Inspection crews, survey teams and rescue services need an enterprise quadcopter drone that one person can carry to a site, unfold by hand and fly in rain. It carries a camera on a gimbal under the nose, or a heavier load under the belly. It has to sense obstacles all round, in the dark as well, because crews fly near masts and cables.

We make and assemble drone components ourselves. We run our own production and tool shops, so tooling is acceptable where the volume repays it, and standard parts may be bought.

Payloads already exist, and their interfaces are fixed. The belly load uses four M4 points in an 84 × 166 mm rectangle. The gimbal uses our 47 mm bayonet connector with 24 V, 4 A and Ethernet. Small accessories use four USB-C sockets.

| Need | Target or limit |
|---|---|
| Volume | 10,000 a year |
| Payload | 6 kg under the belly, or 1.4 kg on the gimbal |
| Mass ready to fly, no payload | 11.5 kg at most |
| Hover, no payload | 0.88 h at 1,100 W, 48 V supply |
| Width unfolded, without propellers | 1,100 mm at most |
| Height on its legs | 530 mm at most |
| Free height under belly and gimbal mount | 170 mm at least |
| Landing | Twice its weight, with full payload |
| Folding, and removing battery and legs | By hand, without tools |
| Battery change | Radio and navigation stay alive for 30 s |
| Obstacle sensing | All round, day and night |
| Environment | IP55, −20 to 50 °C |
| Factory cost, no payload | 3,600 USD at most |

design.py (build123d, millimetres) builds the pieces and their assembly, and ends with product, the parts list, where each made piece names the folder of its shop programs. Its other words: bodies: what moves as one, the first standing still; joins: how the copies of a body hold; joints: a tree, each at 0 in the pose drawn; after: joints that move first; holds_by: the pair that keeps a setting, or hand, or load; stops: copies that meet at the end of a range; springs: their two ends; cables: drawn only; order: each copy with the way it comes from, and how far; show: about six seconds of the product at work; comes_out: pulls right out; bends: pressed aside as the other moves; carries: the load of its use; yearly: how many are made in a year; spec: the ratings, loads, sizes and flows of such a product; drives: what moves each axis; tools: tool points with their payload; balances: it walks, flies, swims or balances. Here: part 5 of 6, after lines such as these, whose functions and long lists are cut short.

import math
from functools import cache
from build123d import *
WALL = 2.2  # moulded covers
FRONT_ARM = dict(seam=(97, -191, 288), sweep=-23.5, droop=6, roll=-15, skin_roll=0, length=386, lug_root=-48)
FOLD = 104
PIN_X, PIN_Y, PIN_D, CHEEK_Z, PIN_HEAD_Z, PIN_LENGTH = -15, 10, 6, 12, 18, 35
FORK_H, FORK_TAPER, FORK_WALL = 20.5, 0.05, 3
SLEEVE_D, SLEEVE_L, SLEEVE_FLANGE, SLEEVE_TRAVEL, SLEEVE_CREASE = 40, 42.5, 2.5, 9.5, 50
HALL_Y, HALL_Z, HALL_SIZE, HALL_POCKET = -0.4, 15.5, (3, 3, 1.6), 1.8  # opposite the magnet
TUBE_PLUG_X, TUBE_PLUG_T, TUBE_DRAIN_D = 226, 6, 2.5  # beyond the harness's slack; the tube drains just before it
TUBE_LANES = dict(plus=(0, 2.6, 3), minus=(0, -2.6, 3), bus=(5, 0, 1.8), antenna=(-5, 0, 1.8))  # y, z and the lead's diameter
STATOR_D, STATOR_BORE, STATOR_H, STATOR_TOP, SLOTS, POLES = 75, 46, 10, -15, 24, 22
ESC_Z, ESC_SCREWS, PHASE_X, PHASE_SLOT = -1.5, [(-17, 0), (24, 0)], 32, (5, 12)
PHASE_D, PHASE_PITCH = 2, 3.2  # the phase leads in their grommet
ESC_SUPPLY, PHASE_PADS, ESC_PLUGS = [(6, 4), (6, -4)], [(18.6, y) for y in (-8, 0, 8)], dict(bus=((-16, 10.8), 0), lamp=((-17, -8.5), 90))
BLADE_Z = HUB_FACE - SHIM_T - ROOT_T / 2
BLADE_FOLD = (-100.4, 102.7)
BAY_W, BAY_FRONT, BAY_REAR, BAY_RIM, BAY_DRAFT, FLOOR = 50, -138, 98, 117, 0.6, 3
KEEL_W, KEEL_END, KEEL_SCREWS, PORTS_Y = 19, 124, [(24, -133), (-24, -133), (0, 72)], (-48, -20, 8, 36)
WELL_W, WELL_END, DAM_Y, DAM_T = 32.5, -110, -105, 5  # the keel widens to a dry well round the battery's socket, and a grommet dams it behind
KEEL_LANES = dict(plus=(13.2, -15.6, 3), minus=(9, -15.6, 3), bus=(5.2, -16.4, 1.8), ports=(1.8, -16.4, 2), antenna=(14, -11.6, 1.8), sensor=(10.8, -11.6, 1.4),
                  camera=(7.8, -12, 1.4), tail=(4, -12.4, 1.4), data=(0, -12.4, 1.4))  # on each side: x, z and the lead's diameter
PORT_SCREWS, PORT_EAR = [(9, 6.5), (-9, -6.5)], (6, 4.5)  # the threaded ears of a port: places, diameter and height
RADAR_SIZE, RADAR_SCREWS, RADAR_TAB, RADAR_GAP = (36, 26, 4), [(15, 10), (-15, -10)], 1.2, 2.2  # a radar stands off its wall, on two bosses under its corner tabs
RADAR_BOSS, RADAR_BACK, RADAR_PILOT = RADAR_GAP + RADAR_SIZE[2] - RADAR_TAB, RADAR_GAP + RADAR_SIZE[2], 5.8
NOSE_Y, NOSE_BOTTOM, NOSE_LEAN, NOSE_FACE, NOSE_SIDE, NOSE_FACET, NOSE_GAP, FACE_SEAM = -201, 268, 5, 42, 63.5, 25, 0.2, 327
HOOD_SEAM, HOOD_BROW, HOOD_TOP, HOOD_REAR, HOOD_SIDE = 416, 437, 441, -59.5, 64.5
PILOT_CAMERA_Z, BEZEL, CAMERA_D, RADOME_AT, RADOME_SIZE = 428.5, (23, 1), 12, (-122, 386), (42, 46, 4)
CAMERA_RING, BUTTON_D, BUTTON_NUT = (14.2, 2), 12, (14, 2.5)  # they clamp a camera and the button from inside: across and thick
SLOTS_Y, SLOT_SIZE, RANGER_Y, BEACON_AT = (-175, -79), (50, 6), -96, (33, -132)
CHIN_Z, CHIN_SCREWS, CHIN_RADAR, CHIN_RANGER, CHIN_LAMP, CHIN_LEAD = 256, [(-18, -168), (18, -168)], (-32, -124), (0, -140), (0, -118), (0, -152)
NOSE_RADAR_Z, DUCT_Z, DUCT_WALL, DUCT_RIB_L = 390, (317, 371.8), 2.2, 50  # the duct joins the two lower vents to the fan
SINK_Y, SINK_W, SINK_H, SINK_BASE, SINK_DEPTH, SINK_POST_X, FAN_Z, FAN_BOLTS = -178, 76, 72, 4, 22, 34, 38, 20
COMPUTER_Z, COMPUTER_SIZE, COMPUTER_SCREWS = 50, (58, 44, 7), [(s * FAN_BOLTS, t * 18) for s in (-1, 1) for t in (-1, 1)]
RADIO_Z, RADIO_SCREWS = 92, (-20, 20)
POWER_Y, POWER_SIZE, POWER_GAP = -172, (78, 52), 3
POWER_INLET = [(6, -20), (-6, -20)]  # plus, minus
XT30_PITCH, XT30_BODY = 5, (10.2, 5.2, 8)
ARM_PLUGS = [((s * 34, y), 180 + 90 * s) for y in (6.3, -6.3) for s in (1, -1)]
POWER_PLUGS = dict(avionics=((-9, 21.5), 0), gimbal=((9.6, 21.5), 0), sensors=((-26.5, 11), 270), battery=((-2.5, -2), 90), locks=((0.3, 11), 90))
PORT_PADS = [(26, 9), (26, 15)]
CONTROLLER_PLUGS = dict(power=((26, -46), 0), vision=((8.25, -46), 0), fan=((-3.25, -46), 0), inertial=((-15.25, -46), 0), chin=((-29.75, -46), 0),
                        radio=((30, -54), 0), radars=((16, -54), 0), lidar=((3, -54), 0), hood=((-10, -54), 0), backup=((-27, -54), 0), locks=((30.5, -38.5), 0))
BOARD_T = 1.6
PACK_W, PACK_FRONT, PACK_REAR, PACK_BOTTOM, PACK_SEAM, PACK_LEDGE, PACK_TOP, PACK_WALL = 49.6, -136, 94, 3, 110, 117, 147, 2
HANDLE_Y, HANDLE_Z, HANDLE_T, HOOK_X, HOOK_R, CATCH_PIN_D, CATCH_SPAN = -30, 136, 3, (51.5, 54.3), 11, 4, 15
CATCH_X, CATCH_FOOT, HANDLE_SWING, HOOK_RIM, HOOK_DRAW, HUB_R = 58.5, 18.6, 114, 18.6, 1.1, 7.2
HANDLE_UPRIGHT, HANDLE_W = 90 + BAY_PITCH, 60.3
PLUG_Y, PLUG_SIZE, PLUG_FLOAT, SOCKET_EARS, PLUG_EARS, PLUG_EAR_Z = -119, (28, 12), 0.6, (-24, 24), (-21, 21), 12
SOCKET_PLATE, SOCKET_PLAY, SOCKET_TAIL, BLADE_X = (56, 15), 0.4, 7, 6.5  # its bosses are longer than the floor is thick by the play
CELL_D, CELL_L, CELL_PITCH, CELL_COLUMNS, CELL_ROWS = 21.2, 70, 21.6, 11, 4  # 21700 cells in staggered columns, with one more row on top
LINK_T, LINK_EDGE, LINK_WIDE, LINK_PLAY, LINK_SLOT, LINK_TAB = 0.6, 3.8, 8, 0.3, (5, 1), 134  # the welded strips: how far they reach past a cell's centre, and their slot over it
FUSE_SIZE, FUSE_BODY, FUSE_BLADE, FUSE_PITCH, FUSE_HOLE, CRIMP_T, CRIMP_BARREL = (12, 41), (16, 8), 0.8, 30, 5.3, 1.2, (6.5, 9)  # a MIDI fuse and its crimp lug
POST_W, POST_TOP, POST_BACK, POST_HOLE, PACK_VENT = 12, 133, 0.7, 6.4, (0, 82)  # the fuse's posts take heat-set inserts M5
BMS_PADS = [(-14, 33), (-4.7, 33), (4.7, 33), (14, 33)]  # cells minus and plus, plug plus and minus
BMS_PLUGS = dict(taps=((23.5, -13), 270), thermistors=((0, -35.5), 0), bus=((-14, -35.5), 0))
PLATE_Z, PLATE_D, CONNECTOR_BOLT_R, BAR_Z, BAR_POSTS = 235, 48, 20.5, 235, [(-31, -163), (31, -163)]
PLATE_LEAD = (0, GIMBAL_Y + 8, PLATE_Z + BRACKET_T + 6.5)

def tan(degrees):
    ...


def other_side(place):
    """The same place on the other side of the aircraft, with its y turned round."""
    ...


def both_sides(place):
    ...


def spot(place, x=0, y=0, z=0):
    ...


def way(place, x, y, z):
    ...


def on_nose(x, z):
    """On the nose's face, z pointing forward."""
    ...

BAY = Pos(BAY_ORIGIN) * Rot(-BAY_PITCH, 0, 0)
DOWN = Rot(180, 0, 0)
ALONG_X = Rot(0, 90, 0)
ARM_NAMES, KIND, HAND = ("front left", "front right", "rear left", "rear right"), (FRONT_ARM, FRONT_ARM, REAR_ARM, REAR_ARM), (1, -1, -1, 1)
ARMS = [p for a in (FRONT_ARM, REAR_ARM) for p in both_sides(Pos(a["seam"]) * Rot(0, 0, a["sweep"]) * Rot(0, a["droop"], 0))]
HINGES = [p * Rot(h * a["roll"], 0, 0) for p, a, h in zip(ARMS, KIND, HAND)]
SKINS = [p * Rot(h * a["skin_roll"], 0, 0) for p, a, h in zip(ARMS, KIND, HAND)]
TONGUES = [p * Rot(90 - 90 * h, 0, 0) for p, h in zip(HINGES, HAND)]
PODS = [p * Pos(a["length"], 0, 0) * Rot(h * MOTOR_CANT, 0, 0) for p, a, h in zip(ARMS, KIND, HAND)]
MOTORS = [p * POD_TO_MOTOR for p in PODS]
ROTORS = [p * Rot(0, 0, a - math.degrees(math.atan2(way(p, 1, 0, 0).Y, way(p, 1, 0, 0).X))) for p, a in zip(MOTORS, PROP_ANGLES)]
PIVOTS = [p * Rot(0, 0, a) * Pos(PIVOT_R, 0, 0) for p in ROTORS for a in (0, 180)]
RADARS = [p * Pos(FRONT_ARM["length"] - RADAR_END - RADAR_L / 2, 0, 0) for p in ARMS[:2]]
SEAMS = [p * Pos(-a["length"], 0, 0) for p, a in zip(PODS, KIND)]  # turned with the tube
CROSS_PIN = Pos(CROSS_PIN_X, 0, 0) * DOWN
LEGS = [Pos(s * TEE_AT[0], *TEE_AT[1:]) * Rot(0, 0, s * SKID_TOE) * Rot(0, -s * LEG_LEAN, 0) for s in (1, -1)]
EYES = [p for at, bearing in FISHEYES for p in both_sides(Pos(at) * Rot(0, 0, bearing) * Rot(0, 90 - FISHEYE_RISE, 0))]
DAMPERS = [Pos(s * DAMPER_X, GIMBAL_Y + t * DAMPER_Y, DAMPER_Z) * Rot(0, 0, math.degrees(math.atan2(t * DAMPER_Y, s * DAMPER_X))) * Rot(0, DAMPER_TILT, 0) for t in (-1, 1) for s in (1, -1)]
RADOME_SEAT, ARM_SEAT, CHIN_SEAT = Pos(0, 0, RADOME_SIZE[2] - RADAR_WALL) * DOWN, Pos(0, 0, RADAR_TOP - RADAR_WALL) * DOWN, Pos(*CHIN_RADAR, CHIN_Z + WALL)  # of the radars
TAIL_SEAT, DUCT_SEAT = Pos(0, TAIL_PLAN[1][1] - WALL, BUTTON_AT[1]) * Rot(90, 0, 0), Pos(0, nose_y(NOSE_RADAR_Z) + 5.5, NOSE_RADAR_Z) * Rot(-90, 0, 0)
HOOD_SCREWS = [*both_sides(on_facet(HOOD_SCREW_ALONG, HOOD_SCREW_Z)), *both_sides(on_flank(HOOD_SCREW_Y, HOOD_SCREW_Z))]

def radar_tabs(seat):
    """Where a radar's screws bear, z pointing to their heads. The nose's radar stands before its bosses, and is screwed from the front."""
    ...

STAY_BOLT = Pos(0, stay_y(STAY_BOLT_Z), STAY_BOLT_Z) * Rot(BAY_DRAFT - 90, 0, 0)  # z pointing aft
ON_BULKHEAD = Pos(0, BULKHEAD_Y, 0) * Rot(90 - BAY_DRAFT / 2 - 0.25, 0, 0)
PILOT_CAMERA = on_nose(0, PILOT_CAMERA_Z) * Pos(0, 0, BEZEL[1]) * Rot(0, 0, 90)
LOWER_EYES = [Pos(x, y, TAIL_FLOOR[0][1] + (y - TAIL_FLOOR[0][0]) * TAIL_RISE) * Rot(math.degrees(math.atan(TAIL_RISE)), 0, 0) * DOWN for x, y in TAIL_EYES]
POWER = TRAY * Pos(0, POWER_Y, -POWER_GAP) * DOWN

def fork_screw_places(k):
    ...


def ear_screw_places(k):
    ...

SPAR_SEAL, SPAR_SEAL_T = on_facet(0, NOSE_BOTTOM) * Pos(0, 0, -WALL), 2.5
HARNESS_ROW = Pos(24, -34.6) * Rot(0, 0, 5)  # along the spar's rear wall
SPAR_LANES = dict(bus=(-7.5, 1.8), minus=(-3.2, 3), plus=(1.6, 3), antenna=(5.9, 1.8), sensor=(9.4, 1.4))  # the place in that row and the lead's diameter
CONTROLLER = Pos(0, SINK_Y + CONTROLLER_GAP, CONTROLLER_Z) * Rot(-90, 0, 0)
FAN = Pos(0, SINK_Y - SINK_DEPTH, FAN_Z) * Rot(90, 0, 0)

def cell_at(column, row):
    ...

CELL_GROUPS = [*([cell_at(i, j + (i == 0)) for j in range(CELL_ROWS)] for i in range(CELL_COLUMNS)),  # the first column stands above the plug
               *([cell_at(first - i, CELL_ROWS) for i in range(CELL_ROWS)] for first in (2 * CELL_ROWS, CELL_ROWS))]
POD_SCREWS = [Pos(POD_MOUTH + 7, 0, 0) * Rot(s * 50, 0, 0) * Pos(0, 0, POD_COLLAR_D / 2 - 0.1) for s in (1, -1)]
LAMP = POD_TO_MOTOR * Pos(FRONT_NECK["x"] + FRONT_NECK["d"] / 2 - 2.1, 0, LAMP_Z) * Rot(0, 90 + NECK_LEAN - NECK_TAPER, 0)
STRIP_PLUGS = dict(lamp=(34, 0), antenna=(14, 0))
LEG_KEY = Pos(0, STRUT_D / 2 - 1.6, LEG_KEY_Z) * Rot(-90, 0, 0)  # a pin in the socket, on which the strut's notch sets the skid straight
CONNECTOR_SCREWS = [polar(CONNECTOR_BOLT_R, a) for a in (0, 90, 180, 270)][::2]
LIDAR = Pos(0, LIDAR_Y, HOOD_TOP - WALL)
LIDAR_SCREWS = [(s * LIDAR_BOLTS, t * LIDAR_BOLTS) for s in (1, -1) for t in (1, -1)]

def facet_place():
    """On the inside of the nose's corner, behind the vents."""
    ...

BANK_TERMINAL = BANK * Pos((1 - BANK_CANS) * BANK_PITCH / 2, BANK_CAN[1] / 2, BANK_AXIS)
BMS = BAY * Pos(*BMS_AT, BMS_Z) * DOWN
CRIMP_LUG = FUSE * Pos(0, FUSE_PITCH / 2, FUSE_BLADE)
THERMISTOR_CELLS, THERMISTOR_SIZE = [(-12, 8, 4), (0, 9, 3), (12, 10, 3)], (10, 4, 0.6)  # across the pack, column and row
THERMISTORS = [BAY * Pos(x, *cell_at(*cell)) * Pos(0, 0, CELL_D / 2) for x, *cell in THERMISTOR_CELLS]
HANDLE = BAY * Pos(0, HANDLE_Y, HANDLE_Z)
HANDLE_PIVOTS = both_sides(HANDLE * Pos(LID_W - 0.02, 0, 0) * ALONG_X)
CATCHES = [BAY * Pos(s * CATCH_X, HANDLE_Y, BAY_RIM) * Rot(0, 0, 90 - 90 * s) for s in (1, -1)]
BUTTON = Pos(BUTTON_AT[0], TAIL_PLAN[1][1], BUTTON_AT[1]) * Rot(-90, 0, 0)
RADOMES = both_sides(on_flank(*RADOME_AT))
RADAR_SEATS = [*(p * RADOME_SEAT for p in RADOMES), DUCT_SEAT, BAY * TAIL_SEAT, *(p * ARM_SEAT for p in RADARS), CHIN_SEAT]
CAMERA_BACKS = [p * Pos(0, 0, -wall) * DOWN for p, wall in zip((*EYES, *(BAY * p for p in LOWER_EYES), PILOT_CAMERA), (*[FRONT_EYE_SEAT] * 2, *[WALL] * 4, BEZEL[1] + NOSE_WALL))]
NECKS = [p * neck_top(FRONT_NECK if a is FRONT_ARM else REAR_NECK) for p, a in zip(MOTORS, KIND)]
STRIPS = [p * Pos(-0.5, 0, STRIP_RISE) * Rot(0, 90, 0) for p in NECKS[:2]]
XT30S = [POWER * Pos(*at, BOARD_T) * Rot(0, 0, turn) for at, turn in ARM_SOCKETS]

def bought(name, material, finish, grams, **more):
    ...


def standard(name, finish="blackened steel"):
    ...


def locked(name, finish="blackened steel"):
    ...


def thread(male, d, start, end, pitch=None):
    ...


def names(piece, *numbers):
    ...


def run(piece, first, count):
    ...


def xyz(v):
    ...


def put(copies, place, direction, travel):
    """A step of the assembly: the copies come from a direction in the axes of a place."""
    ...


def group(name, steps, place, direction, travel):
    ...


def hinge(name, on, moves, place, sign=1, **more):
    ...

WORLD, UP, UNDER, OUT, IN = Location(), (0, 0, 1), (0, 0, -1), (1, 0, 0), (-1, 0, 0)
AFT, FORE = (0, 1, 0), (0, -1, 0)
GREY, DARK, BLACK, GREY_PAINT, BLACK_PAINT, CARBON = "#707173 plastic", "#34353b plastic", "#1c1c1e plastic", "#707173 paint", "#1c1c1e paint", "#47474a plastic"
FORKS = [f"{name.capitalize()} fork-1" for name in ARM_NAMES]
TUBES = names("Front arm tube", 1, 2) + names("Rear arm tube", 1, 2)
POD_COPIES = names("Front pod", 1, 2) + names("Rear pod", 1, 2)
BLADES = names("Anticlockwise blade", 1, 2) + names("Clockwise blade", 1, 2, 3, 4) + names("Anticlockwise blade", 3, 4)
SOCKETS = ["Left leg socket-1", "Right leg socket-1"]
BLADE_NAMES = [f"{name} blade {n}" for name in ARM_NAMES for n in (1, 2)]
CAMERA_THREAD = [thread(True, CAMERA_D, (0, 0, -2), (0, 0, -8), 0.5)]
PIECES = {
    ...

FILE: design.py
    "Camera ring": bought("slotted lock ring M12 x 0.5 with locking patch, 14.2 x 2", "aluminium", BLACK_PAINT, 0.25, threads=[thread(False, CAMERA_D, (0, 0, 0), (0, 0, CAMERA_RING[1]), 0.5)]),
    "Vent mesh": bought("water-repellent filter mesh 86 x 28", "PET", BLACK, 0.4),
    "Slot mesh": bought("water-repellent filter mesh 54 x 10", "PET", BLACK, 0.1),
    "Board spacer": bought("aluminium spacer 2.7 x 5 x 10", "aluminium", "aluminium", 0.4),
    "Lock magnet": standard("MAGNET 3x3", "nickel"),
    "Insert": bought("heat-set insert M4 x 6, 6.3 over its knurls", "brass", "brass", 0.7, threads=[thread(False, 4, (0, 0, 0), (0, 0, -6))]),
    "Disc spring": bought("two disc springs DIN 2093 C 10 x 5.2 x 0.25 in series, free height 1.1, 54 N as fitted", "spring steel", "blackened steel", 0.2),
    "Shaft washer": bought("countersunk shaft end washer for M4, 4.3 x 12 x 2.5", "stainless steel", "steel", 1.5),
    "Float washer": bought("large washer ISO 7093, 3.2 x 9 x 0.8", "stainless steel", "steel", 0.35),
    "Sensor washer": bought("sealing washer for M2.5 with bonded EPDM face, 2.7 x 5.5 x 0.8", "stainless steel", "steel", 0.1),
    "Nut": standard("ISO10511 M4"),
    "Blade nut": standard("ISO10511 M4"),
    "Hinge nut": standard("ISO7040 M5"),
    "Stay bolt": standard("ISO7380 M4x16"),
    "Float screw": locked("ISO7380 M3x6"),
    "Sink screw": locked("ISO10642 M3x12"),
    "Power screw": locked("ISO7380 M2.5x6"),
    "Radio screw": locked("ISO7380 M2.5x8"),
    "Computer screw": locked("ISO7380 M2.5x12"),
    "Frame screw": locked("ISO7380 M4x8"),
    "Shaft screw": locked("ISO10642 M4x10"),
    "Bracket bolt": standard("ISO7380 M4x12"),
    "Hub screw": locked("ISO7380 M4x16"),
    "Button screw": locked("ISO7380 M3x8"),
    "Fan screw": locked("ISO7380 M3x16"),
    "Sensor screw": locked("ISO7380 M2.5x8"),
    "Port screw": locked("ISO7380 M2.5x6"),
    "Connector screw": locked("ISO7380 M2.5x8"),
    "Board screw": locked("ISO7380 M2.5x16"),
    "Controller screw": locked("ISO4762 M2x5"),
    "Socket screw": locked("ISO10642 M4x12"),
    "Fork screw": locked("ISO10642 M3x8", GREY_PAINT),
    "Cover screw": standard("TAPPING 2.9x9.5"),
    "Bar screw": standard("TAPPING 2.9x32"),
    "Small screw": standard("TAPPING 2.2x6.5"),
    "Radar screw": standard("TAPPING 2.2x6.5"),
    "Fan": bought("axial fan 50 x 50 x 10, 12 V 1.5 W, 18 m3/h", "PBT", BLACK, 24),
    "Vision computer": bought("vision computer module 58 x 44 with seven camera inputs, Ethernet switch and USB hub, 12 V 15 W", "FR4 and aluminium", "aluminium", 38),
    "Inertial unit": bought("inertial unit with barometer, 5 V", "aluminium", "aluminium", 14),
    "Inertial pad": bought("polyurethane isolator pad 30 x 14 x 3", "foam", "grey foam", 0.5),
    "Radio module": bought("radio link and RTK receiver module with Ethernet in a finned case, 12 V 10 W", "FR4 and aluminium", "aluminium", 65, threads=[thread(False, 2.5, (x, 0, 0), (x, 0, 7)) for x in RADIO_SCREWS]),
    "Capacitor bank": bought("supercapacitor backup module with a 0.25 A charger, 12 V 1200 J", "aluminium", "blue plastic", 66),
    "Radar module": bought("potted millimetre wave radar module 36 x 26 with two screw tabs, CAN or serial, 12 V 2 W", "FR4", "green plastic", 10),
    "Pilot camera": bought("sealed camera module 1080p with M12 barrel and locating pin, 150 deg, 5 V", "glass and aluminium", "black plastic", 6, threads=CAMERA_THREAD),
    "Fisheye camera": bought("sealed fisheye camera module with M12 barrel and locating pin, 5 V", "glass and aluminium", "black plastic", 6, threads=CAMERA_THREAD),
    "Range sensor": bought("infrared time-of-flight sensor, 5 V", "PC", "#2a1416 plastic", 5),
    "Lamp module": bought("white LED module, 12 V 2 W", "aluminium", "white plastic", 1),
    "Lock sensor": bought("sealed linear Hall sensor, 3.3 V, ratiometric, 60 mV/mT", "epoxy", BLACK, 0.03),
    "Lidar base": bought("rotating LiDAR 360 x 58 deg with scan motor, Ethernet, 12 V 7 W", "aluminium", BLACK_PAINT, 175, threads=[thread(False, 2.5, (x, y, 0), (x, y, -7)) for x, y in LIDAR_SCREWS]),
    "Lidar scanner": bought("rotating LiDAR 360 x 58 deg with scan motor, Ethernet, 12 V 7 W", "glass and aluminium", "gold", 18),
    "RTK antenna": bought("helical GNSS antenna 34 x 40 with compass, serial, 12 V", "FR4 and copper", "copper", 20),
    "Payload connector": bought("bayonet gimbal connector 47 mm, Ethernet, 24 V 4 A", "aluminium", BLACK_PAINT, 48, threads=[thread(False, 2.5, (x, y, 0), (x, y, -5.5)) for x, y in CONNECTOR_SCREWS]),
    "Payload port": bought("sealed panel-mount USB-C socket module with two M2.5 ears, power switch and USB data, 48 V 120 W", "PBT and steel", BLACK, 4.5,
                           threads=[thread(False, 2.5, (x, y, 0), (x, y, PORT_EAR[1])) for x, y in PORT_SCREWS]),
    "Battery socket": bought("floating blade connector, 2 + 4 poles, 60 V 120 A, aircraft side, with lug terminals", "PBT and copper", BLACK, 21,
                             threads=[thread(False, 3, (x, 0, -FLOOR - SOCKET_PLAY), (x, 0, PACK_BOTTOM - 0.2)) for x in SOCKET_EARS]),
    "Battery plug": bought("blade connector, 2 + 4 poles, 60 V 120 A, pack side", "PBT and copper", BLACK, 20),
    "Cell": bought("lithium-ion cell 21700, 3.7 V 5 Ah, 25 A, sleeved", "nickel-plated steel", "#3f6fa8 plastic", 70),
    "Thermistor": bought("film thermistor NTC 10 kohm with leads", "polyimide", "orange plastic", 0.1),
    "Crimp lug": bought("tubular crimp lug M5, 10 mm2", "copper, tinned", "tin", 2.5),
    "Fuse insert": bought("heat-set insert M5 x 6, 7.1 over its knurls", "brass", "brass", 0.8, threads=[thread(False, 5, (0, 0, 0), (0, 0, -6))]),
    "Fuse screw": locked("ISO7380 M5x8", "zinc steel"),
}


def radar_steps(n):
    tab = radar_tabs(RADAR_SEATS[n - 1])[0]
    return [put(f"Radar module-{n}", tab, UP, 30), put(run("Radar screw", 2 * n - 1, 2), tab, UP, 12)]


def camera_steps(camera, n):
    """The camera from outside, and its ring from inside."""
    return [put(camera, CAMERA_BACKS[n - 1], UNDER, 14), put(f"Camera ring-{n}", CAMERA_BACKS[n - 1], UP, 8)]


def arm_parts(k):
    """What folds with arm k: its copies, their joins, and the steps that build it and pin it on."""
    n, name, front, tube, pod = k + 1, ARM_NAMES[k], k < 2, TUBES[k], POD_COPIES[k]
    one = lambda piece: f"{piece}-{n}"
    two = lambda piece, first=1: run(piece, first + 2 * k, 2)
    outer, inner, bushes, bolts, rivets = two("Bearing outer ring"), two("Bearing inner ring"), two("Hinge bush"), run("Button screw", 3 + 4 * k, 4), two("Small screw")
    motor, arm, antenna = MOTORS[k], ARMS[k], f"RTK antenna-{n - 2}"
    if front:
        extras = [one("Antenna mast"), one("Antenna strip"), one("Arm lamp lens"), one("Radar cover"), one("Radar base"), f"Radar module-{n + 4}", *two("Radar screw", 9)]
        extra_joins = [[one("Antenna mast"), pod, "glue"], [one("Antenna strip"), pod, "glue"], [one("Arm lamp lens"), pod, "glue"], [one("Radar cover"), tube, "glue"], [one("Radar base"), tube, "glue"], [one("Radar base"), one("Radar cover"), "glue"]]
        extra_steps = [put(one("Antenna strip"), motor, UNDER, 100), put(one("Antenna mast"), motor, UP, 60), put(one("Arm lamp lens"), PODS[k] * LAMP, UP, 10),
                       *group(f"{name} radar", [{"put": [one("Radar cover")]}, *radar_steps(n + 4)], arm, UP, 30), put(one("Radar base"), arm, UNDER, 30)]
    else:
        extras = [antenna, f"Antenna cap-{n - 2}"]
        extra_joins = [[copy, pod, "glue"] for copy in extras]
        extra_steps = [put(copy, motor, UP, 60) for copy in extras]
    bodies = {
        f"{name} arm": [tube, pod, one("Tongue"), *bushes, one("Hinge grommet"), one("Tube plug"), one("Motor grommet"), one("Pod seal"), one("Wave washer"), one("Spring collar"), one("Spring pin"), one("Lock spring"), *rivets, one("Motor base"), *bolts, one("Motor controller"), *two("Controller screw"), one("Stator"), *outer, one("Thermal pad"), one("Bus capacitor"), *extras],
        f"{name} sleeve": [one("Lock sleeve"), one("Lock magnet")],
        f"{name} rotor": [one("Motor bell"), one("Motor shaft"), one("Shaft washer"), one("Shaft screw"), *inner, one("Bearing spacer"), one("Magnet ring"), one("Propeller hub"), one("Clamp plate"), *two("Hub screw"), *two("Blade screw"), *two("Blade nut"), *two("Disc spring"), *run("Blade shim", 1 + 4 * k, 4)],
        **{BLADE_NAMES[i]: [BLADES[i]] for i in (2 * k, 2 * k + 1)}}
    joins = [[one("Tongue"), tube, "glue"], [one("Spring collar"), tube, "glue"], [pod, tube, "glue"], *([b, one("Tongue"), "press"] for b in bushes), [one("Lock magnet"), one("Lock sleeve"), "glue"],
             [one("Stator"), one("Motor base"), "glue"], [outer[1], one("Motor base"), "press"], [one("Magnet ring"), one("Motor bell"), "glue"], [one("Motor shaft"), one("Motor bell"), "press"],
             *([i, one("Motor shaft"), "press"] for i in inner), [one("Lock sensor"), FORKS[k], "glue"], [one("Hinge grommet"), one("Tongue"), "press"], [one("Motor grommet"), one("Motor base"), "snap"],
             [one("Thermal pad"), one("Motor base"), "glue"], [one("Bus capacitor"), one("Motor controller"), "solder"], [one("Spring pin"), one("Tongue"), "press"],
             [one("Hinge pin"), FORKS[k], "press"], [one("Tube plug"), tube, "press"], [one("Pod seal"), one("Motor base"), "glue"], [one("Arm socket"), "Power board-1", "solder"], [one("Arm fuse"), "Power board-1", "solder"], [one("Arm plug"), one("Arm socket"), "press"], *extra_joins]
    bell = [{"put": [one("Motor bell")]}, put(one("Motor shaft"), motor, UP, 15), put(one("Magnet ring"), motor, UP, 15)]
    drive = [{"put": [one("Motor base")]}, put([one("Motor grommet"), one("Pod seal")], motor, UP, 8), put([outer[1], inner[1]], motor, UNDER, 15), put([one("Bearing spacer"), one("Wave washer")], motor, UP, 20),
             put([outer[0], inner[0]], motor, UP, 15), put(one("Stator"), motor, UNDER, 20),
             *group(f"{name} bell", bell, motor, UNDER, 30), put(one("Shaft washer"), motor, UP, 12), put(one("Shaft screw"), motor, UP, 20), put(one("Thermal pad"), motor, UP, 8),
             *group(f"{name} controller", [{"put": [one("Motor controller")]}, put(one("Bus capacitor"), motor, UP, 8)], motor, UP, 10), put(two("Controller screw"), motor, UP, 18)]
    root = [{"put": [one("Tongue")]}, put(bushes[0], TONGUES[k], UP, 12), put(bushes[1], TONGUES[k], UNDER, 12), put(one("Hinge grommet"), arm, OUT, 36)]
    build = [{"put": [tube]}, put(one("Spring collar"), arm, IN, 45), put(one("Lock spring"), arm, IN, 45),
             *group(f"{name} lock", [{"put": [one("Lock sleeve")]}, put(one("Lock magnet"), arm, IN, 8)], arm, IN, 45), *group(f"{name} root", root, arm, IN, 60),
             put(one("Spring pin"), SEAMS[k] * CROSS_PIN, UP, 10), put(one("Tube plug"), arm, OUT, KIND[k]["length"] - TUBE_PLUG_X), put(pod, arm, OUT, 50), *(put(s, PODS[k] * p, UP, 12) for s, p in zip(rivets, POD_SCREWS)), *extra_steps, *group(f"{name} motor", drive, motor, UNDER, 25), put(bolts, motor, UP, 14)]
    shims = run("Blade shim", 1 + 4 * k, 4)
    propeller = [{"put": [one("Propeller hub")]}, put(two("Blade screw"), motor, UP, 22), put(shims[::2], motor, UNDER, 18), put(BLADES[2 * k:2 * k + 2], motor, UNDER, 20), put(shims[1::2], motor, UNDER, 12), put(two("Disc spring"), motor, UNDER, 12),
                 put(one("Clamp plate"), motor, UNDER, 12), put(two("Blade nut"), motor, UNDER, 10)]
    steps = [*group(f"{name} stub", [{"put": [FORKS[k]]}, put(one("Lock sensor"), arm, IN, 80)], arm, OUT, 50), put(run("Fork screw", 1 + 3 * k, 3), fork_screw_places(k)[0], UP, 14),
             put(run("Fork screw", 13 + 2 * k, 2), ear_screw_places(k)[0], UP, 14),
             *group(f"{name} arm", build, arm, OUT, 45), put(one("Hinge pin"), HINGES[k], UP, 50), put(one("Hinge nut"), HINGES[k], UNDER, 12), put(one("Arm plug"), POWER, UP, 10),
             *group(f"{name} propeller", propeller, motor, UNDER, 25), put(two("Hub screw"), motor, UNDER, 22)]
    return bodies, joins, steps


def stowed(k):
    """The rotor turned across its arm, with both blades folded outward."""
    turn = 90 - math.degrees(math.atan2(*tuple(way(MOTORS[k].inverse() * ROTORS[k], 1, 0, 0))[1::-1]))
    return {f"{ARM_NAMES[k]} rotor": round(turn * HAND[k], 1), BLADE_NAMES[2 * k]: -88 * HAND[k], BLADE_NAMES[2 * k + 1]: 88 * HAND[k]}


def arm_joints(k):
    name, h = ARM_NAMES[k], HAND[k]
    return [hinge(f"{name} fold", "fuselage", f"{name} arm", HINGES[k] * Pos(PIN_X, h * PIN_Y, 0), h, range=[0, FOLD], after={f"{name} lock": SLEEVE_TRAVEL, **stowed(k)}, holds_by=[f"Hinge bush-{2 * k + 1}", f"Hinge pin-{k + 1}"]),  # locked out by its sleeve, held folded by friction
            {"name": f"{name} lock", "type": "slide", "on": f"{name} arm", "moves": f"{name} sleeve", "at": xyz(ARMS[k].position), "axis": xyz(way(ARMS[k], *OUT)), "range": [0, SLEEVE_TRAVEL]},
            hinge(f"{name} rotor", f"{name} arm", f"{name} rotor", MOTORS[k], h),
            *(hinge(BLADE_NAMES[i], f"{name} rotor", BLADE_NAMES[i], PIVOTS[i] * Pos(0, 0, BLADE_Z), h, range=list(BLADE_FOLD), holds_by=[f"Blade shim-{2 * i + 2}", BLADES[i]]) for i in (2 * k, 2 * k + 1))]


def arm_stops(k):
    name, n = ARM_NAMES[k], k + 1
    return [*({"joint": f"{name} fold", "at": at, "between": [f"Tongue-{n}", FORKS[k]]} for at in (0, FOLD)),
            {"joint": f"{name} lock", "at": 0, "between": [f"Lock sleeve-{n}", f"Tongue-{n}"]}, {"joint": f"{name} lock", "at": SLEEVE_TRAVEL, "between": [f"Lock sleeve-{n}", f"Spring collar-{n}"]},
            *({"joint": BLADE_NAMES[i], "at": at, "between": [BLADES[i], f"Propeller hub-{n}"]} for i in (2 * k, 2 * k + 1) for at in BLADE_FOLD)]


def leg_steps(k):
    n, leg = k + 1, LEGS[k]
    foot = [{"put": [f"Skid tee-{n}"]}, put(f"Skid tube-{n}", leg, FORE, 200), put(f"Skid cap-{2 * k + 1}", leg, FORE, 25), put(f"Skid cap-{2 * k + 2}", leg, AFT, 25), put(f"Strut tube-{n}", leg, UP, 35)]
    return [put(f"Spring pin-{n + 4}", leg * LEG_KEY, UP, 10), *group(f"collar {n}", [{"put": [f"Leg collar-{n}"]}, put(f"Insert-{n}", leg, FORE, 12)], leg, UNDER, 30), *group(f"leg {n}", foot, leg, UNDER, 70), put(f"Wing screw-{n}", leg, FORE, 20)]


def cell_block():
    """Its copies, their joins, and the steps that build it. Each cell's bottom is bonded in a holder, and the strips are welded to their groups from outside: steel by spot welds, copper by laser."""
    groups, holders = [run("Cell", 1 + CELL_ROWS * n, CELL_ROWS) for n in range(len(CELL_GROUPS))], ["Left cell holder-1", "Right cell holder-1"]
    strips = ["Plus terminal-1", *run("Series strip", 1, CELL_COLUMNS - 1), "Corner link-1", "Row link-1", "Minus terminal-1"]
    cells, sensors, inserts, screws = sum(groups, []), run("Thermistor", 1, len(THERMISTORS)), names("Fuse insert", 1, 2), names("Fuse screw", 1, 2)
    felt = [cells[sum(CELL_GROUPS, []).index(cell_at(*cell))] for _, *cell in THERMISTOR_CELLS]
    joins = [*([strip, cell, "weld"] for n, group in enumerate(groups) for strip in strips[n:n + 2] for cell in group), *([cell, holders[n % 2], "glue"] for n, group in enumerate(groups) for cell in group),
             *([sensor, cell, "glue"] for sensor, cell in zip(sensors, felt)), *([copy, holders[1], "press"] for copy in inserts), *([copy, "Battery case-1", "glue"] for copy in holders)]
    steps = [{"put": [holders[1]]}, put(inserts, BAY, UP, 10), put(cells, BAY, OUT, 20), put(holders[0], BAY, OUT, 12), put(strips[1::2], BAY, OUT, 8), put(strips[::2], BAY, IN, 18),
             put([*sensors, "Pack fuse-1"], BAY, UP, 12), put("Crimp lug-1", BAY, UP, 12), put(screws, BAY, UP, 14)]
    return [*holders, *cells, *strips, *sensors, *inserts, "Pack fuse-1", "Crimp lug-1", *screws], joins, steps


ARM_PARTS = [arm_parts(k) for k in range(4)]
BLOCK_COPIES, BLOCK_JOINS, BLOCK_STEPS = cell_block()
BONDED = [("Inertial pad-1", "Main frame-1"), ("Inertial unit-1", "Inertial pad-1"), ("Capacitor bank-1", "Main frame-1"), ("Converter pad-1", "Front spar-1"), ("Bay seal-1", "Main frame-1"), ("Keel grommet-1", "Main frame-1"), ("Fan seal-1", "Fan-1"),
          *((c, "Nose shell-1") for c in (*names("Vent grille", 1, 2), *names("Side radome", 1, 2), "Air duct-1")),
          *((c, "Hood-1") for c in ("Lidar dome-1", *names("Slot grille", 1, 2), "Range sensor-1", "Lamp lens-1", "Lamp module-1", "Hood seal-1")),
          *((c, "Chin cover-1") for c in ("Range sensor-2", "Lamp lens-2", "Lamp module-2", "Chin seal-1")), ("Keel seal-1", "Keel cover-1"),
          *((c, "Main frame-1") for c in names("Nose seal", 1, 2)), *((c, "Front spar-1") for c in names("Spar seal", 1, 2)),
          *zip(names("Leg collar", 1, 2), SOCKETS), *((f"{tube} tube-{n}", f"Skid tee-{n}") for tube in ("Strut", "Skid") for n in (1, 2)), ("Battery plug-1", "Battery case-1"),
          ("Heat spreader-1", "Battery lid-1"), ("Switch pad-1", "Heat spreader-1"), ("Pack vent-1", "Battery case-1"), *((f"{kind} mesh-{n}", f"{kind} grille-{n}") for kind in ("Vent", "Slot") for n in (1, 2))]
PRESSED = [*((c, "Keel cover-1") for c in run("Port cover", 1, 4)), *((f"Skid cap-{n}", f"Skid tube-{(n + 1) // 2}") for n in range(1, 5)), *zip(names("Spring pin", 5, 6), SOCKETS), *zip(names("Insert", 1, 2), names("Leg collar", 1, 2)),
           *((c, "Main frame-1") for c in run("Insert", 3, 4)), *((c, "Battery lid-1") for c in names("Insert", 7, 8))]  # the inserts are knurled and melted in
SNAPPED = [("Gimbal grommet-1", "Gimbal plate-1"), ("Gimbal grommet-2", "Chin cover-1"), ("Handle bumper-1", "Battery lid-1")]
DAMPED = [(f"Damper-{n}", other) for n in range(1, 5) for other in ("Gimbal frame-1" if n < 3 else "Gimbal bar-1", "Gimbal plate-1")]
FACETS, NOSE_FRONT = both_sides(facet_place()), on_nose(0, NOSE_RADAR_Z)

ORDER = [
    {"put": ["Main frame-1"]}, *group("front spar", [{"put": ["Front spar-1"]}, *(put(f"Spar seal-{k + 1}", SKINS[k], OUT, 40) for k in (0, 1))], BAY, UNDER, 40), put(run("Frame screw", 1, 8), BAY, UP, 14),
    put("Rear spar-1", BAY, AFT, 50), put(run("Frame screw", 9, 4), BAY, UP, 14), put("Stay bolt-1", BAY * STAY_BOLT, UNDER, 22), put("Nut-1", BAY * STAY_BOLT, UP, 14),
    put([*SOCKETS, *run("Insert", 3, 4)], BAY, UNDER, 30), put("Leg plate-1", BAY, UP, 130), put(run("Socket screw", 1, 8), BAY, UP, 130),
    put(["Battery socket-1", "Bay seal-1"], BAY, UP, 30), put(names("Float washer", 1, 2), BAY, UNDER, 14), put(names("Float screw", 1, 2), BAY, UNDER, 14),
    put("Inertial pad-1", BAY, FORE, 20), put("Inertial unit-1", BAY, FORE, 20), put(["Radio module-1", "Capacitor bank-1", *names("Nose seal", 1, 2)], BAY, FORE, 15), put(names("Radio screw", 1, 2), BAY * ON_BULKHEAD, UNDER, 14),
    *group("avionics", [{"put": ["Heat sink-1"]}, put("Fan-1", BAY, FORE, 15), put(names("Fan screw", 1, 2), BAY, FORE, 22), put("Fan seal-1", BAY, FORE, 10), put(["Vision computer-1", *run("Board spacer", 1, 4)], BAY, AFT, 15),
                        put(run("Computer screw", 1, 4), BAY, AFT, 18), put("Flight controller-1", BAY, AFT, 15), put(run("Board screw", 1, 4), BAY, AFT, 22)], BAY, UP, 130),
    put(names("Sink screw", 1, 2), BAY, UNDER, 18), put("Converter pad-1", BAY, UNDER, 25),
    *group("power board", [{"put": ["Power board-1"]}, put(run("Arm socket", 1, 4) + run("Arm fuse", 1, 4), POWER, UP, 8)], BAY, UNDER, 35), put(run("Power screw", 1, 4), BAY, UNDER, 12),

    *(step for _, _, steps in ARM_PARTS for step in steps),
    *group("nose", [{"put": ["Nose shell-1"]}, *(put(f"Vent {layer}-{n}", p, UP, 8) for layer in ("grille", "mesh") for n, p in enumerate(FACETS, 1)),
                    *group("duct", [{"put": ["Air duct-1"]}, *radar_steps(3)], WORLD, AFT, 90), *camera_steps("Pilot camera-1", 7),
                    *(s for n, p in enumerate(RADOMES, 1) for s in group(f"radome {n}", [{"put": [f"Side radome-{n}"]}, *radar_steps(n)], p, UP, 14)),
                    *(put(c, NOSE_FRONT, d, t) for c, d, t in (("Gimbal frame-1", UP, 15), (names("Bracket bolt", 1, 2), UP, 18), (names("Nut", 2, 3), UNDER, 12)))], WORLD, (0, tan(NOSE_LEAN), 1), 170),
    put(names("Cover screw", 5, 7), RADOMES[0], UP, 14), put(names("Cover screw", 6, 8), RADOMES[1], UP, 14),
    *group("hood", [{"put": ["Hood-1"]}, put([*names("Slot grille", 1, 2), "Range sensor-1", "Lamp module-1", "Hood seal-1"], WORLD, UNDER, 30), put(names("Slot mesh", 1, 2), WORLD, UNDER, 30), put(["Lidar base-1", "Lidar scanner-1"], WORLD, UNDER, 60),
                    put(run("Sensor washer", 1, 4), WORLD, UP, 10), put(run("Sensor screw", 1, 4), WORLD, UP, 14), put(["Lidar dome-1", "Lamp lens-1"], WORLD, UP, 30), *(step for n in range(1, 5) for step in camera_steps(f"Fisheye camera-{n}", n))], WORLD, UP, 45),
    *(put(f"Cover screw-{n}", p, UP, 14) for n, p in enumerate(HOOD_SCREWS, 1)),
    *group("tail", [{"put": ["Tail cover-1"]}, *radar_steps(4), put("Power button-1", BAY, AFT, 18), put("Button nut-1", BAY, FORE, 30),
                    *(step for n in (5, 6) for step in camera_steps(f"Fisheye camera-{n}", n))], BAY, UNDER, 125),
    put(run("Cover screw", 9, 4), BAY * Rot(-BAY_DRAFT, 0, 0), FORE, 14), put("Keel grommet-1", BAY, UNDER, 20),
    *group("keel", [{"put": ["Keel cover-1"]}, put([*run("Payload port", 1, 4), "Keel seal-1"], BAY, UP, 22), put(run("Port screw", 1, 8), BAY, UNDER, 10),
                    put(run("Port cover", 1, 4), BAY, UNDER, 8)], BAY, UNDER, 25), put(run("Cover screw", 13, 3), BAY, UNDER, 14),
    *group("chin", [{"put": ["Chin cover-1"]}, *radar_steps(7), put(["Range sensor-2", "Lamp module-2", "Gimbal grommet-2", "Chin seal-1"], WORLD, UP, 20), put("Lamp lens-2", WORLD, UNDER, 14)], WORLD, UNDER, 16),
    put(names("Button screw", 1, 2), WORLD, UNDER, 30),
    put("Gimbal bar-1", WORLD, UNDER, 30), put(names("Bar screw", 1, 2), WORLD, UNDER, 30),
    *(put(f"Damper-{n}", p, UNDER, 25) for n, p in enumerate(DAMPERS, 1)),
    *group("gimbal plate", [{"put": ["Gimbal plate-1"]}, put("Gimbal grommet-1", WORLD, UP, 8), put("Payload connector-1", WORLD, UNDER, 25), put(names("Connector screw", 1, 2), WORLD, UP, 14)], WORLD, UNDER, 50),
    *leg_steps(0), *leg_steps(1),
    *(put(f"Battery catch-{n}", p, OUT, 15) for n, p in enumerate(CATCHES, 1)), put(run("Cover screw", 16, 4), BAY, UP, 14),
    *group("battery", [{"put": ["Battery case-1"]}, put(["Battery plug-1", "Pack vent-1"], BAY, UP, 120), put(names("Small screw", 9, 10), BAY, UP, 120), *group("cell block", BLOCK_STEPS, BAY, UP, 120),
                       *group("lid", [{"put": ["Battery lid-1"]}, put("Handle bumper-1", BAY, AFT, 8), *(put(copy, BAY, UNDER, 40) for copy in ("Heat spreader-1", "Switch pad-1")), put("Battery board-1", BAY, UNDER, 35), put(run("Small screw", 11, 4), BAY, UNDER, 35),
                                      *(put(f"Insert-{n}", p, UP, 12) for n, p in enumerate(HANDLE_PIVOTS, 7))], BAY, UP, 35)], BAY, UP, 150),
    *(put(f"Disc spring-{n}", p, UP, 6) for n, p in enumerate(HANDLE_PIVOTS, 9)),
    put("Battery handle-1", BAY, UP, 40) | {"turn": {"at": xyz(HANDLE.position), "axis": [1, 0, 0], "angle": HANDLE_UPRIGHT}},  # it goes on upright, and folds down onto the catches
    *(put(f"Handle screw-{n}", p, UP, 22) for n, p in enumerate(HANDLE_PIVOTS, 1))]


# ---------------------------------------------------------------- cables


def on(place, *route, body="fuselage", flip=(1, 1)):
    """Corners of a cable's way, in the axes of a place."""
    return [(body, place * Pos(x * flip[0], y * flip[1], z)) for x, y, z in route]


def lead(d, *legs, finish="black rubber"):
    """A cable round the corners of its legs, bent no tighter than three diameters."""
    route = [(body, place.position) for leg in legs for body, place in leg]
    ways = [(b - a).normalized() for (_, a), (_, b) in zip(route, route[1:])]
    through = [(*route[0], ways[0])]
    for (body, at), u, v in zip(route[1:], ways, ways[1:]):
        back = max(BEND * d * tan(u.get_angle(v) / 2), 0.5)
        through += [(body, at - u * back, u), (body, at + v * back, v)]
    return {"d": d, "finish": finish, "through": [[body, xyz(at), xyz(w)] for body, at, w in [*through, (*route[-1], ways[-1])]]}


def pair(d, *legs):
    """A red and a black core, side by side in the room of one lead."""
    core, cores = round(0.55 * d, 1), ([], [])
    stops = [(body, Vector(at), Vector(w)) for body, at, w in lead(d, *legs)["through"]]
    row, first = max((way(legs[0][0][1], *v) for v in (OUT, AFT)), key=lambda v: round(v.cross(stops[0][2]).length)), stops[0][2]
    side = (row - first * row.dot(first)).normalized()
    for (_, _, u), (body, at, v) in zip(stops[:1] + stops, stops):
        side -= (u + v) * (side.dot(v) / (1 + u.dot(v)))
        for through, s in zip(cores, (1, -1)):
            through.append([body, xyz(at + side * (s * core / 2)), xyz(v)])
    return [{"d": core, "finish": finish, "through": through} for finish, through in zip((RED, "black rubber"), cores)]


def soldered(place, pad, body="fuselage"):
    return on(place, (*pad, BOARD_T), body=body)


def plugged(place, plug, pins=0, body="fuselage"):
    """So many pins from the middle of a socket."""
    return on(place * Pos(plug[0]) * Rot(0, 0, plug[1]), (pins * PLUG_PITCH, 0, BOARD_T + PLUG_HEIGHT), body=body)


def at_controller(name, pins=0):
    (x, y), turn = CONTROLLER_PLUGS[name]
    return plugged(BAY * CONTROLLER * Pos(0, 0, BOARD_T) * DOWN, ((x, -y), turn), pins)


def at_computer(x):
    """Out of its top edge, and forward over the heat sink."""
    return on(BAY, (x, COMPUTER_Y, COMPUTER_Z + COMPUTER_SIZE[1] / 2), (x, COMPUTER_Y - 1, SINK_H + 5.5))


def beside_computer(s, z):
    return on(BAY, (s * COMPUTER_SIZE[0] / 2, COMPUTER_Y, z))


def service_loop(x):
    """With these 100 mm the hood is held beside the nose while its leads are plugged."""
    return on(BAY, (x, -238, 77), (x, -241, 93), (x, -196, 100))


def chin_loop(z):
    """Lets the chin hang under the nose while its leads are plugged."""
    return on(WORLD, (-11, -150, z), (-11, -186, z), (-2.5, -186, z), (-5, -152, z))


def through_dam(lane, s):
    """Aft through the keel's grommet."""
    x, z, _ = KEEL_LANES[lane]
    return on(BAY, (s * x, DAM_Y - 7, z), (s * x, DAM_Y + 7, z))


def through_notch(lane, s, straight=10):
    """Outward through the seal of the front spar."""
    (x, d), row = SPAR_LANES[lane], SPAR_SEAL * HARNESS_ROW
    return on(row if s > 0 else other_side(row), (x, 0, -2.2 * d), (x, 0, straight))


BEND, PLUG_HEIGHT, PLUG_PITCH, RED, DATA = 3.2, 7.3, 1.25, "red rubber", "blue rubber"
COMPUTER_Y = SINK_Y + COMPUTER_SIZE[2] / 2
BRAID_T, BRAID_BOW = 2, [(PLUG_Y - PLUG_SIZE[1] / 2, -6), (-132.5, -6), (POWER_Y - POWER_INLET[0][1], -25.5)]  # y and z; the bow leaves the battery's socket free to float


def slack(y, z):
    """The waves in a tube that give the 15 mm which the folding arm draws through its grommet."""
    return [(54, y, z), *((72 + 30 * i, y + 8 * (-1) ** i, z) for i in range(5)), (210, y, z)]


def arm_cables(k):
    """Supply, bus and antenna lead from the fuselage through hinge and tube; the lock sensor's lead; and the leads in the pod."""
    arm, s = f"{ARM_NAMES[k]} arm", 1 - 2 * (k % 2)
    bay, fork = (lambda *p: on(BAY, *p, flip=(s, 1))), (lambda *p: on(HINGES[k], *p, flip=(1, HAND[k])))
    tongue = lambda *p: on(HINGES[k], *p, flip=(1, HAND[k]), body=arm)
    tube, pod = (lambda *p: on(PODS[k], *p, body=arm)), (lambda *p: on(MOTORS[k], *p, body=arm))
    through_plug = lambda lane: on(SEAMS[k], *((TUBE_PLUG_X + x, *TUBE_LANES[lane][:2]) for x in (-5, TUBE_PLUG_T + 5)), body=arm)
    coil = lambda t: on(MOTORS[k], (-30, 8, 22), (25.5, 9, 10), (25.5, 6, 31), (6, 4, 31.5), flip=(1, t), body=arm)  # lets the motor hang under its pod
    controller = MOTORS[k] * Pos(0, 0, ESC_Z)
    plus, minus = (on(XT30S[k], (t * XT30_PITCH / 2, XT30_BODY[1] / 2, XT30_BODY[2] + 4 - t * 1.5)) for t in (1, -1))
    if KIND[k] is FRONT_ARM:
        strip = STRIPS[k] * DOWN
        supply = [bay((50, -154.5, -18.5), (50.5, -191.5, -15)) + through_notch("plus", s) + fork((-23, 4.5, 3)), bay((50.5, -155, -24), (48, -190, -22)) + through_notch("minus", s) + fork((-23, 8, -3))]
        bus = bay((32.5, -180, -27), (48.5, -190, -28.5)) + through_notch("bus", s, 4) + fork((-26.5, 6, -5.5))  # over the lug's ear
        antenna = bay((35, -145, 76), (44, -148, 74), (45.5, -175, 5.5), (49.5, -173.5, -10)) + through_notch("antenna", s) + fork((-27, 5, 8))
        sensor = bay((34, -177, -25), (57.5, -181.5, -28.5)) + through_notch("sensor", s) + fork((-20.5, 2, 6.5), (-14.5, 0, 14))
        aerial = pod((12, 0, 29), (20, 0, 29)) + on(strip, (STRIP_PLUGS["antenna"][0] + 1.5, 0, 6), body=arm)
        extras = [*pair(1.2, plugged(controller, ESC_PLUGS["lamp"], -1.5, arm), pod((-15, -11, 28), (2, -11.5, 28), (2, -12, 17), (12, -11, 17), (14, 0, 18)), on(strip, (*STRIP_PLUGS["lamp"], 3), body=arm)),
                  *pair(1.2, plugged(controller, ESC_PLUGS["lamp"], 1, arm), pod((-17, -4, 17), (8, 0, 18), (8, 0, 26.5)), tube((-30, -3, 7), (-57, 0, 7), (-58, 0, 16.5)), on(RADARS[k], (RADAR_SIZE[0] / 2, 0, 16.5), body=arm))]
    else:
        supply = [bay((20, -190, -21.5), (14, -158, -23), (13.5, -140, -16.5)) + through_dam("plus", s) + bay((14, -70.5, -10), (12.5, 110.5, -10), (13, 111, 91.5)) + fork((-44.5, -9, -2), (-22.5, 0, -4)),
                  bay((18, -190, -25), (10.5, -158, -23), (10, -140.5, -17)) + through_dam("minus", s) + bay((10, -70, -10), (9, 113, -10), (8, 112, 96)) + fork((-44, -6, 1), (-24, -3.5, 3))]
        bus = bay((30, -166.5, -23.5), (7, -155.5, -27), (4.5, -140, -17.5)) + through_dam("bus", s) + bay((4.5, -69, -10.5), (5, -47, -9), (11, 108, -6), (11, 109, 90)) + fork((-44, -4, -6), (-24, -2, -6))
        antenna = bay((35, -145, 80), (47, -148, 78), (47, -160, 10), (45.5, -161, -28), (23.5, -160, -29), (14.5, -142, -13)) + through_dam("antenna", s) + bay((15, -78, -17.5), (12.5, 116, -14), (12, 115, 100)) + fork((-44, -6, 6), (-24, -3, 6))
        sensor = bay((33.5, -164, -23), (14, -156, -20), (11.5, -140, -12.5)) + through_dam("sensor", s) + bay((15.5, -83, -4), (6, 108, -6), (6, 109, 103)) + fork((-44, -4, 10), (-14, -1, 13))
        aerial = pod((19, 1, 28)) + on(NECKS[k], (1, 1, 0), body=arm)
        extras = pair(1.2, plugged(controller, ESC_PLUGS["lamp"], 0, arm), pod((-17, -11, 18), (30, -13, 14), (30, -12, 32), (16, -2, 37)), on(NECKS[k], (-2, -2, 0), body=arm))  # to the compass
    return [lead(3, plus, supply[0], fork((-15, 6, 1.7)), tongue((-2.5, -2.5, 2.2), (20, 0, 1.6), *slack(0, 1.6)), through_plug("plus"), coil(1), soldered(controller, ESC_SUPPLY[0], arm), finish=RED),
            lead(3, minus, supply[1], fork((-14, 2, -1.7)), tongue((2, -3, -1.7), (20, 0, -1.6), *slack(0, -1.6)), through_plug("minus"), coil(-1), soldered(controller, ESC_SUPPLY[1], arm)),
            lead(1.8, plugged(POWER, ARM_PLUGS[k], -1.5), bus, fork((-11.5, 3, -3.6)), tongue((1.5, -4, -5), (18, 0, -5), (26, 4 * HAND[k], -2.5), (36, 2.4 * HAND[k], 0), *slack(2.4 * HAND[k], 0)), through_plug("bus"),
                 tube((-30, 8, 5)), pod((6, 11, 29), (6, 12, 16), (-16, 12, 17)), plugged(controller, ESC_PLUGS["bus"], 0, arm), finish=DATA),
            lead(1.8, antenna, fork((-14, 2, 4.6)), tongue((2, -3, 5), (18, 0, 5), (26, -4 * HAND[k], 2.5), (36, -2.4 * HAND[k], 0), *slack(-2.4 * HAND[k], 0)), through_plug("antenna"), tube((-30, 0, 6)), aerial, finish="grey rubber"),
            lead(1.4, plugged(POWER, ARM_PLUGS[k], 1.5), sensor, fork((HALL_POCKET - FORK_WALL - HALL_SIZE[2], HALL_Y, HALL_Z))),
            *(lead(PHASE_D, soldered(controller, (x, y), arm), on(MOTORS[k], (20, 8, 6), (PHASE_X, PHASE_PITCH, 5.5), (PHASE_X, PHASE_PITCH, STATOR_TOP + 2.4), flip=(1, y / 8), body=arm)) for x, y in PHASE_PADS), *extras]


def side_cables(s):
    """To the cameras and the radar on one side."""
    n, bay, world = (1 - s) // 2, (lambda *p: on(BAY, *p, flip=(s, 1))), (lambda *p: on(WORLD, *p, flip=(s, 1)))
    return [*pair(1.2, at_computer(s * 23), service_loop(s * 23), bay((37, -194, 103)), world((43, -160, 423)), on(EYES[n], (0, 0, -8))),
            *pair(1.2, at_computer(s * 20), service_loop(s * 20), world((36, -90, 408), (41, -80, 425)), on(EYES[n + 2], (0, 0, -8))),
            lead(1.4, beside_computer(s, 38), bay((43, -174.5, 37), (45, -164, 8), (45, -163.5, -27), (19.5, -161, -28.5), (7.5, -150, -23), (7.5, -140, -17.5)), through_dam("camera", s),
                 bay((8, -38, -6.5), (12, 106.5, -7.5), (18, 110, 18), (36, 112, 18)), on(BAY * LOWER_EYES[1 - n], (0, 0, -8))),
            *pair(1.2, at_controller("radars", 1 + s), on(BAY * Pos(17 + s, 0, 0), (0, -192, 91)), world((40, -118, 388)), on(RADAR_SEATS[n], (0, 0, RADAR_BACK)))]


FUSELAGE_CABLES = [
    *(lead(BRAID_T, on(BAY, *((pad[0], y, z) for y, z in BRAID_BOW)), soldered(POWER, pad), finish=colour) for pad, colour in zip(POWER_INLET, (RED, "black rubber"))),
    *pair(1.4, on(BAY, (0, PLUG_Y - PLUG_SIZE[1] / 2, -7), (0, -138, -7), (0, -152, -15), (-2, -164, -24), (-2.5, -171, -23)), plugged(POWER, POWER_PLUGS["battery"])),
    *pair(1.5, plugged(POWER, POWER_PLUGS["locks"]), on(BAY, (0.5, -183, -25), (26, -171, -31), (44.5, -169, -25), (44.5, -170, 5), (39, -168, 59), (43, -185, 76), (31, -185, 76.5)), at_controller("locks")),
    *pair(2.5, plugged(POWER, POWER_PLUGS["avionics"], -2), on(BAY, (-10, -190, -31), (46, -173, -31), (47.5, -171.5, 10), (45, -171, 60), (46, -190, 84), (25, -190, 84)), at_controller("power", -2)),
    *pair(1.2, at_controller("inertial", -0.5), on(BAY, (-16, -184, 84), (-41, -184, 80), (-41, -156, 40), (-41, -152, 8), (-14, -152, 8))),
    *pair(1.5, at_controller("radio", -1), on(BAY, (29, -183, 92), (42, -183, 96), (43, -146, 100), (35, -145, 100))),
    *pair(1.5, at_controller("backup"), on(BAY, (-27, -183, 92), (-43, -183, 91), (-42, -160, 74)), on(BANK_TERMINAL, (0, 7, 0), (0, 0, 0))),
    *pair(1.5, at_controller("vision", -1), on(BAY, (6.5, -186, 85), (14, -190, 78)), at_computer(14)[::-1]),
    *pair(2, at_controller("lidar", -1), service_loop(2), on(LIDAR, (2, 14, -28))),
    *pair(1.2, at_controller("fan"), on(BAY, (-3, -205, 83)), on(BAY * FAN, (-2, 25, 5))),
    *pair(1.2, at_controller("hood", 2), service_loop(-7), on(WORLD, (30, -104, 408), (33, -130, 418), (*BEACON_AT, HOOD_TOP - WALL - 1.6))),
    *pair(1.2, at_controller("hood", -2), service_loop(-10), on(WORLD, (-4, -96, 408), (0, RANGER_Y, HOOD_TOP - WALL - 7))),
    *pair(1.2, at_controller("radars", -2), on(BAY, (12, -200, 88), (10, -232, 72)), on(DUCT_SEAT, (6, 0, RADAR_BACK))),
    *pair(1.2, at_computer(-4), on(BAY, (-4, -241, 75)), on(WORLD, (0, -170, 427)), on(PILOT_CAMERA, (0, 0, -8))),
    *pair(1.2, at_controller("chin", -1), on(BAY, (-31, -182, 84), (-47, -182, 82), (-47, -176, 20), (-47, -176, -26), (-14, -177, -29)), chin_loop(269), on(WORLD, (-6, -142, 270), (-6, CHIN_RANGER[1] + 4, CHIN_Z + WALL + 7))),
    *pair(1.2, at_controller("chin", 2.5), on(BAY, (-26, -187, 86), (-48, -185, 84), (-48, -172, 20), (-47, -171, -26), (-16.5, -171.5, -27)), chin_loop(272), on(WORLD, (-2.5, -134.5, 275), (-3, -123, 262.5), (*CHIN_LAMP, CHIN_Z + WALL + 1.6))),
    *pair(1.2, plugged(POWER, POWER_PLUGS["sensors"], -1), on(WORLD, (-27, -145, 272), (-31, -182, 271), (-42, -178, 270.5), (-41, -146, 268)), on(CHIN_SEAT, (-6, -10, RADAR_BACK))),
    lead(1.4, plugged(POWER, POWER_PLUGS["sensors"], 1), on(BAY, (-24.5, -182.5, -26.5), (-3, -159.5, -25.5), (-2.5, -141, -14)), through_dam("tail", -1), on(BAY, (-2.5, -70, -10.5), (-5, 0, -6), (-5, 100, -9), (-6, 115, -6), (-6, 123, 16)), on(BAY * TAIL_SEAT, (-6, -RADAR_SIZE[1] / 2, RADAR_BACK - 2))),
    *pair(2.5, plugged(POWER, POWER_PLUGS["gimbal"], -1), on(WORLD, (8, -153, 277), (0, -152, 268), (0, -152, 247.5), (0.5, -179.5, 250.5), (0, -197, 255.5), (*PLATE_LEAD[:2], PLATE_Z))),
    lead(2, soldered(POWER, PORT_PADS[0]), on(BAY, (25, -179, -28), (3, -156, -28), (2, -140, -17)), through_dam("ports", 1), on(BAY, (2, PORTS_Y[0] - 9.5, -16)), finish=RED),
    lead(2, soldered(POWER, PORT_PADS[1]), on(BAY, (24, -185.5, -28.5), (0, -157, -32.5), (-2, -140, -17)), through_dam("ports", -1), on(BAY, (-2, PORTS_Y[0] - 9.5, -16))),
    lead(1.4, on(BAY * BUTTON, (0, 0, -14)), on(BAY, (34, 107, 45), (30, 106, 24), (14, 104.5, 12), (14, 105, -5), (4.5, 73, -4), (3, 40, -6), (0.5, -70, -5)), through_dam("tail", 1)[::-1], on(BAY, (4, PLUG_Y, -FLOOR - SOCKET_TAIL))),
    *(core for a, b in zip(PORTS_Y, PORTS_Y[1:]) for core in pair(3.6, on(BAY, (0, a + 9.5, -15), (0, b - 9.5, -15))))]

# Ethernet to the LiDAR, the radio and the gimbal, and USB to the ports.
DATA_CABLES = [lead(1.4, *legs, finish=DATA) for legs in (
    (at_computer(6), service_loop(6), on(LIDAR, (6, 14, -28))),
    (beside_computer(1, 56), on(BAY, (42, -174.5, 56), (41, -150, 70), (42, -146, 90), (35, -145, 90))),
    (beside_computer(1, 46), on(BAY, (48.5, -175, 45), (48, -166, 8), (48, -166, -30.5), (9.5, -179, -32.5)), on(WORLD, (-1, -151.5, 267.5), (0, -151, 246.5), (-3, -182, 249), (1, -197.5, 258.5), (0, PLATE_LEAD[1] - 1, PLATE_Z))),
    (beside_computer(-1, 46), on(BAY, (-48, -175, 45), (-48, -166, 8), (-48, -165, -29), (-19.5, -164.5, -32.5), (0.5, -152.5, -22.5), (-0.5, -140, -14.5)), through_dam("data", 1), on(BAY, (0, PORTS_Y[0] - 9.5, -13.5))))]


def in_pack(*route):
    return on(BAY, *route, body="battery")


# Each lead of the battery board is long enough for the lid to be held clear of the case until it is welded.
BATTERY_CABLES = [
    lead(4.5, soldered(BMS, BMS_PADS[0], "battery"), in_pack((-14, -20, 129), (-14, -50, 139), (-12, -100, 139), (28, -100, 139), (29.5, -60, 133), (CELL_L / 2 - 1.2, -43, LINK_TAB - 3.5))),
    lead(4.5, soldered(BMS, BMS_PADS[1], "battery"), in_pack((-4.5, -18, 130)), on(CRIMP_LUG, *((x, 0, CRIMP_T - CRIMP_BARREL[0] / 2) for x in (33, POST_W / 2 + 2.5)), body="battery"), finish=RED),
    lead(4.5, soldered(BMS, BMS_PADS[2], "battery"), in_pack((4.5, -18, 130), (17, -65, 129), (6, -100, 129), (5, -131, 129), (5, -130.5, 28), (5, PLUG_Y - 4, 18)), finish=RED),
    lead(4.5, soldered(BMS, BMS_PADS[3], "battery"), in_pack((14, -18, 130), (24, -65, 129), (13, -100, 129), (12, -131, 130), (11, -130.5, 28), (11, PLUG_Y - 4, 18))),
    # Two of the fourteen sense leads; each of the others runs likewise to its strip
    lead(1, plugged(BMS, BMS_PLUGS["taps"], -4.5, "battery"), in_pack((23.5, 44, 119), (18, 60, 110), (18, 76, 104), (CELL_L / 2, 72, 101))),
    lead(1, plugged(BMS, BMS_PLUGS["taps"], -5.5, "battery"), in_pack((23.5, 42, 117), (-20, 38, 117), (-CELL_L / 2, 31, 118))),
    *(core for n, p in enumerate(THERMISTORS) for core in pair(1.2, plugged(BMS, BMS_PLUGS["thermistors"], 2 * n - 2, "battery"), in_pack((2.5 * n - 2.5, 60.5, 121)), on(p, (0, 0, 8), (0, 0, THERMISTOR_SIZE[2]), body="battery"))),
    *pair(1.2, plugged(BMS, BMS_PLUGS["bus"], -1, "battery"), in_pack((-14, 60, 122), (-26, 45, 122), (-24, 20, 128), (-22, -50, 127), (-10, -85, 126.5), (-8, -131, 126.5), (-8, -130.5, 24), (-8, PLUG_Y - 4, 18)))]

# Battery, 48 V, 85 A at most: cells and their strips, a 100 A fuse on the plus terminal, battery board (shunt and FETs switch the pack's minus), plug, socket, and two
#   sleeved flat braids, 7 x 2, to the power board. The four signal poles carry the isolated second bus, and the power button, which the pack feeds through 47 kohm.
# Arms, 48 V, 19 A each at most: a 30 A fuse on the power board, an XT30 plug and a 1.5 mm2 pair to each motor controller, whose bridge drives the stator through three phase leads;
#   its shunts hold them to 23 A, and its thermistor turns it down when hot. A coaxial lead carries the antenna's signal.
#   The controller makes 12 V, and gives 0.5 A of it through an electronic fuse, with a serial line, to lamp and radar on a front arm, to the compass on a rear one.
# Buses: the first CAN bus joins the flight controller and the four motor controllers, and nothing else. Battery, gimbal and fuselage radars are on the second.
# Flight controller's core: a 48 V feed with its own fuse, or the held rail, whichever is there; diodes part them.
# Avionics, 12 V, 5 A, from the power board: chin and tail radars, and through the flight controller LiDAR and its scan motor, nose radars, fan, beacon and landing lamp.
#   Behind a diode the backup capacitors hold a rail for core, radio and vision computer, and through a third wire in the rear arms' bus leads
#   for the logic of the rear motor controllers and their compasses. Each branch has its own fuse.
# 5 V, from the flight controller: inertial unit, and from a converter of their own both range sensors; from the vision computer: the seven cameras.
# 3.3 V, from a current-limited regulator on the power board: the four lock sensors. Each has its own input, which must read a sleeve that is home, or deeper
#   on its cone; a broken lead or a dead sensor reads 0 V, and the motors don't start.
# Payloads, from the power board: 24 V, 4 A to the gimbal connector; 48 V behind a 15 A fuse to the four ports.
# There is no stop button: a stick command stops the motors, and the power button has the battery board cut the pack.
# A run through a seal is one round jacketed cable with all its cores. Any other is drawn as its supply pair; the other cores of its plug run beside it
CABLES = [*(c for k in range(4) for c in arm_cables(k)), *side_cables(1), *side_cables(-1), *FUSELAGE_CABLES, *DATA_CABLES, *BATTERY_CABLES]

SPIN = {f"{name} rotor": 1800 for name in ARM_NAMES}
product = {
    "name": "Folding enterprise quadcopter",
    "yearly": 10000,
    "pieces": PIECES,
    "bodies": {"fuselage": ["Main frame-1"], **{name: copies for bodies, _, _ in ARM_PARTS for name, copies in bodies.items()}, "lidar scanner": ["Lidar scanner-1"],
               "battery": ["Battery case-1", "Battery plug-1", *BLOCK_COPIES, "Pack vent-1", "Battery lid-1", "Heat spreader-1", "Switch pad-1", "Battery board-1", *run("Small screw", 9, 6), *names("Handle screw", 1, 2), *names("Disc spring", 9, 10), *names("Insert", 7, 8), "Handle bumper-1"],
               "handle": ["Battery handle-1"]},

    "joins": [*(j for _, joins, _ in ARM_PARTS for j in joins), *BLOCK_JOINS, *([a, b, "glue"] for a, b in BONDED), *([a, b, "press"] for a, b in PRESSED), *([a, b, "snap"] for a, b in DAMPED + SNAPPED), ["Battery lid-1", "Battery case-1", "weld"]],
    "joints": [*(j for k in range(4) for j in arm_joints(k)), hinge("lidar", "fuselage", "lidar scanner", LIDAR),
               {"name": "battery", "type": "slide", "on": "fuselage", "moves": "battery", "at": xyz(spot(BAY, 0, HANDLE_Y, 50)), "axis": xyz(way(BAY, *UP)), "range": [0, 130], "comes_out": True, "after": {"handle": HANDLE_UPRIGHT}, "holds_by": "hand"},  # the handle's hooks lock it down
               hinge("handle", "battery", "handle", HANDLE * ALONG_X, range=[0, HANDLE_SWING], holds_by=["Disc spring-9", "Battery handle-1"])],
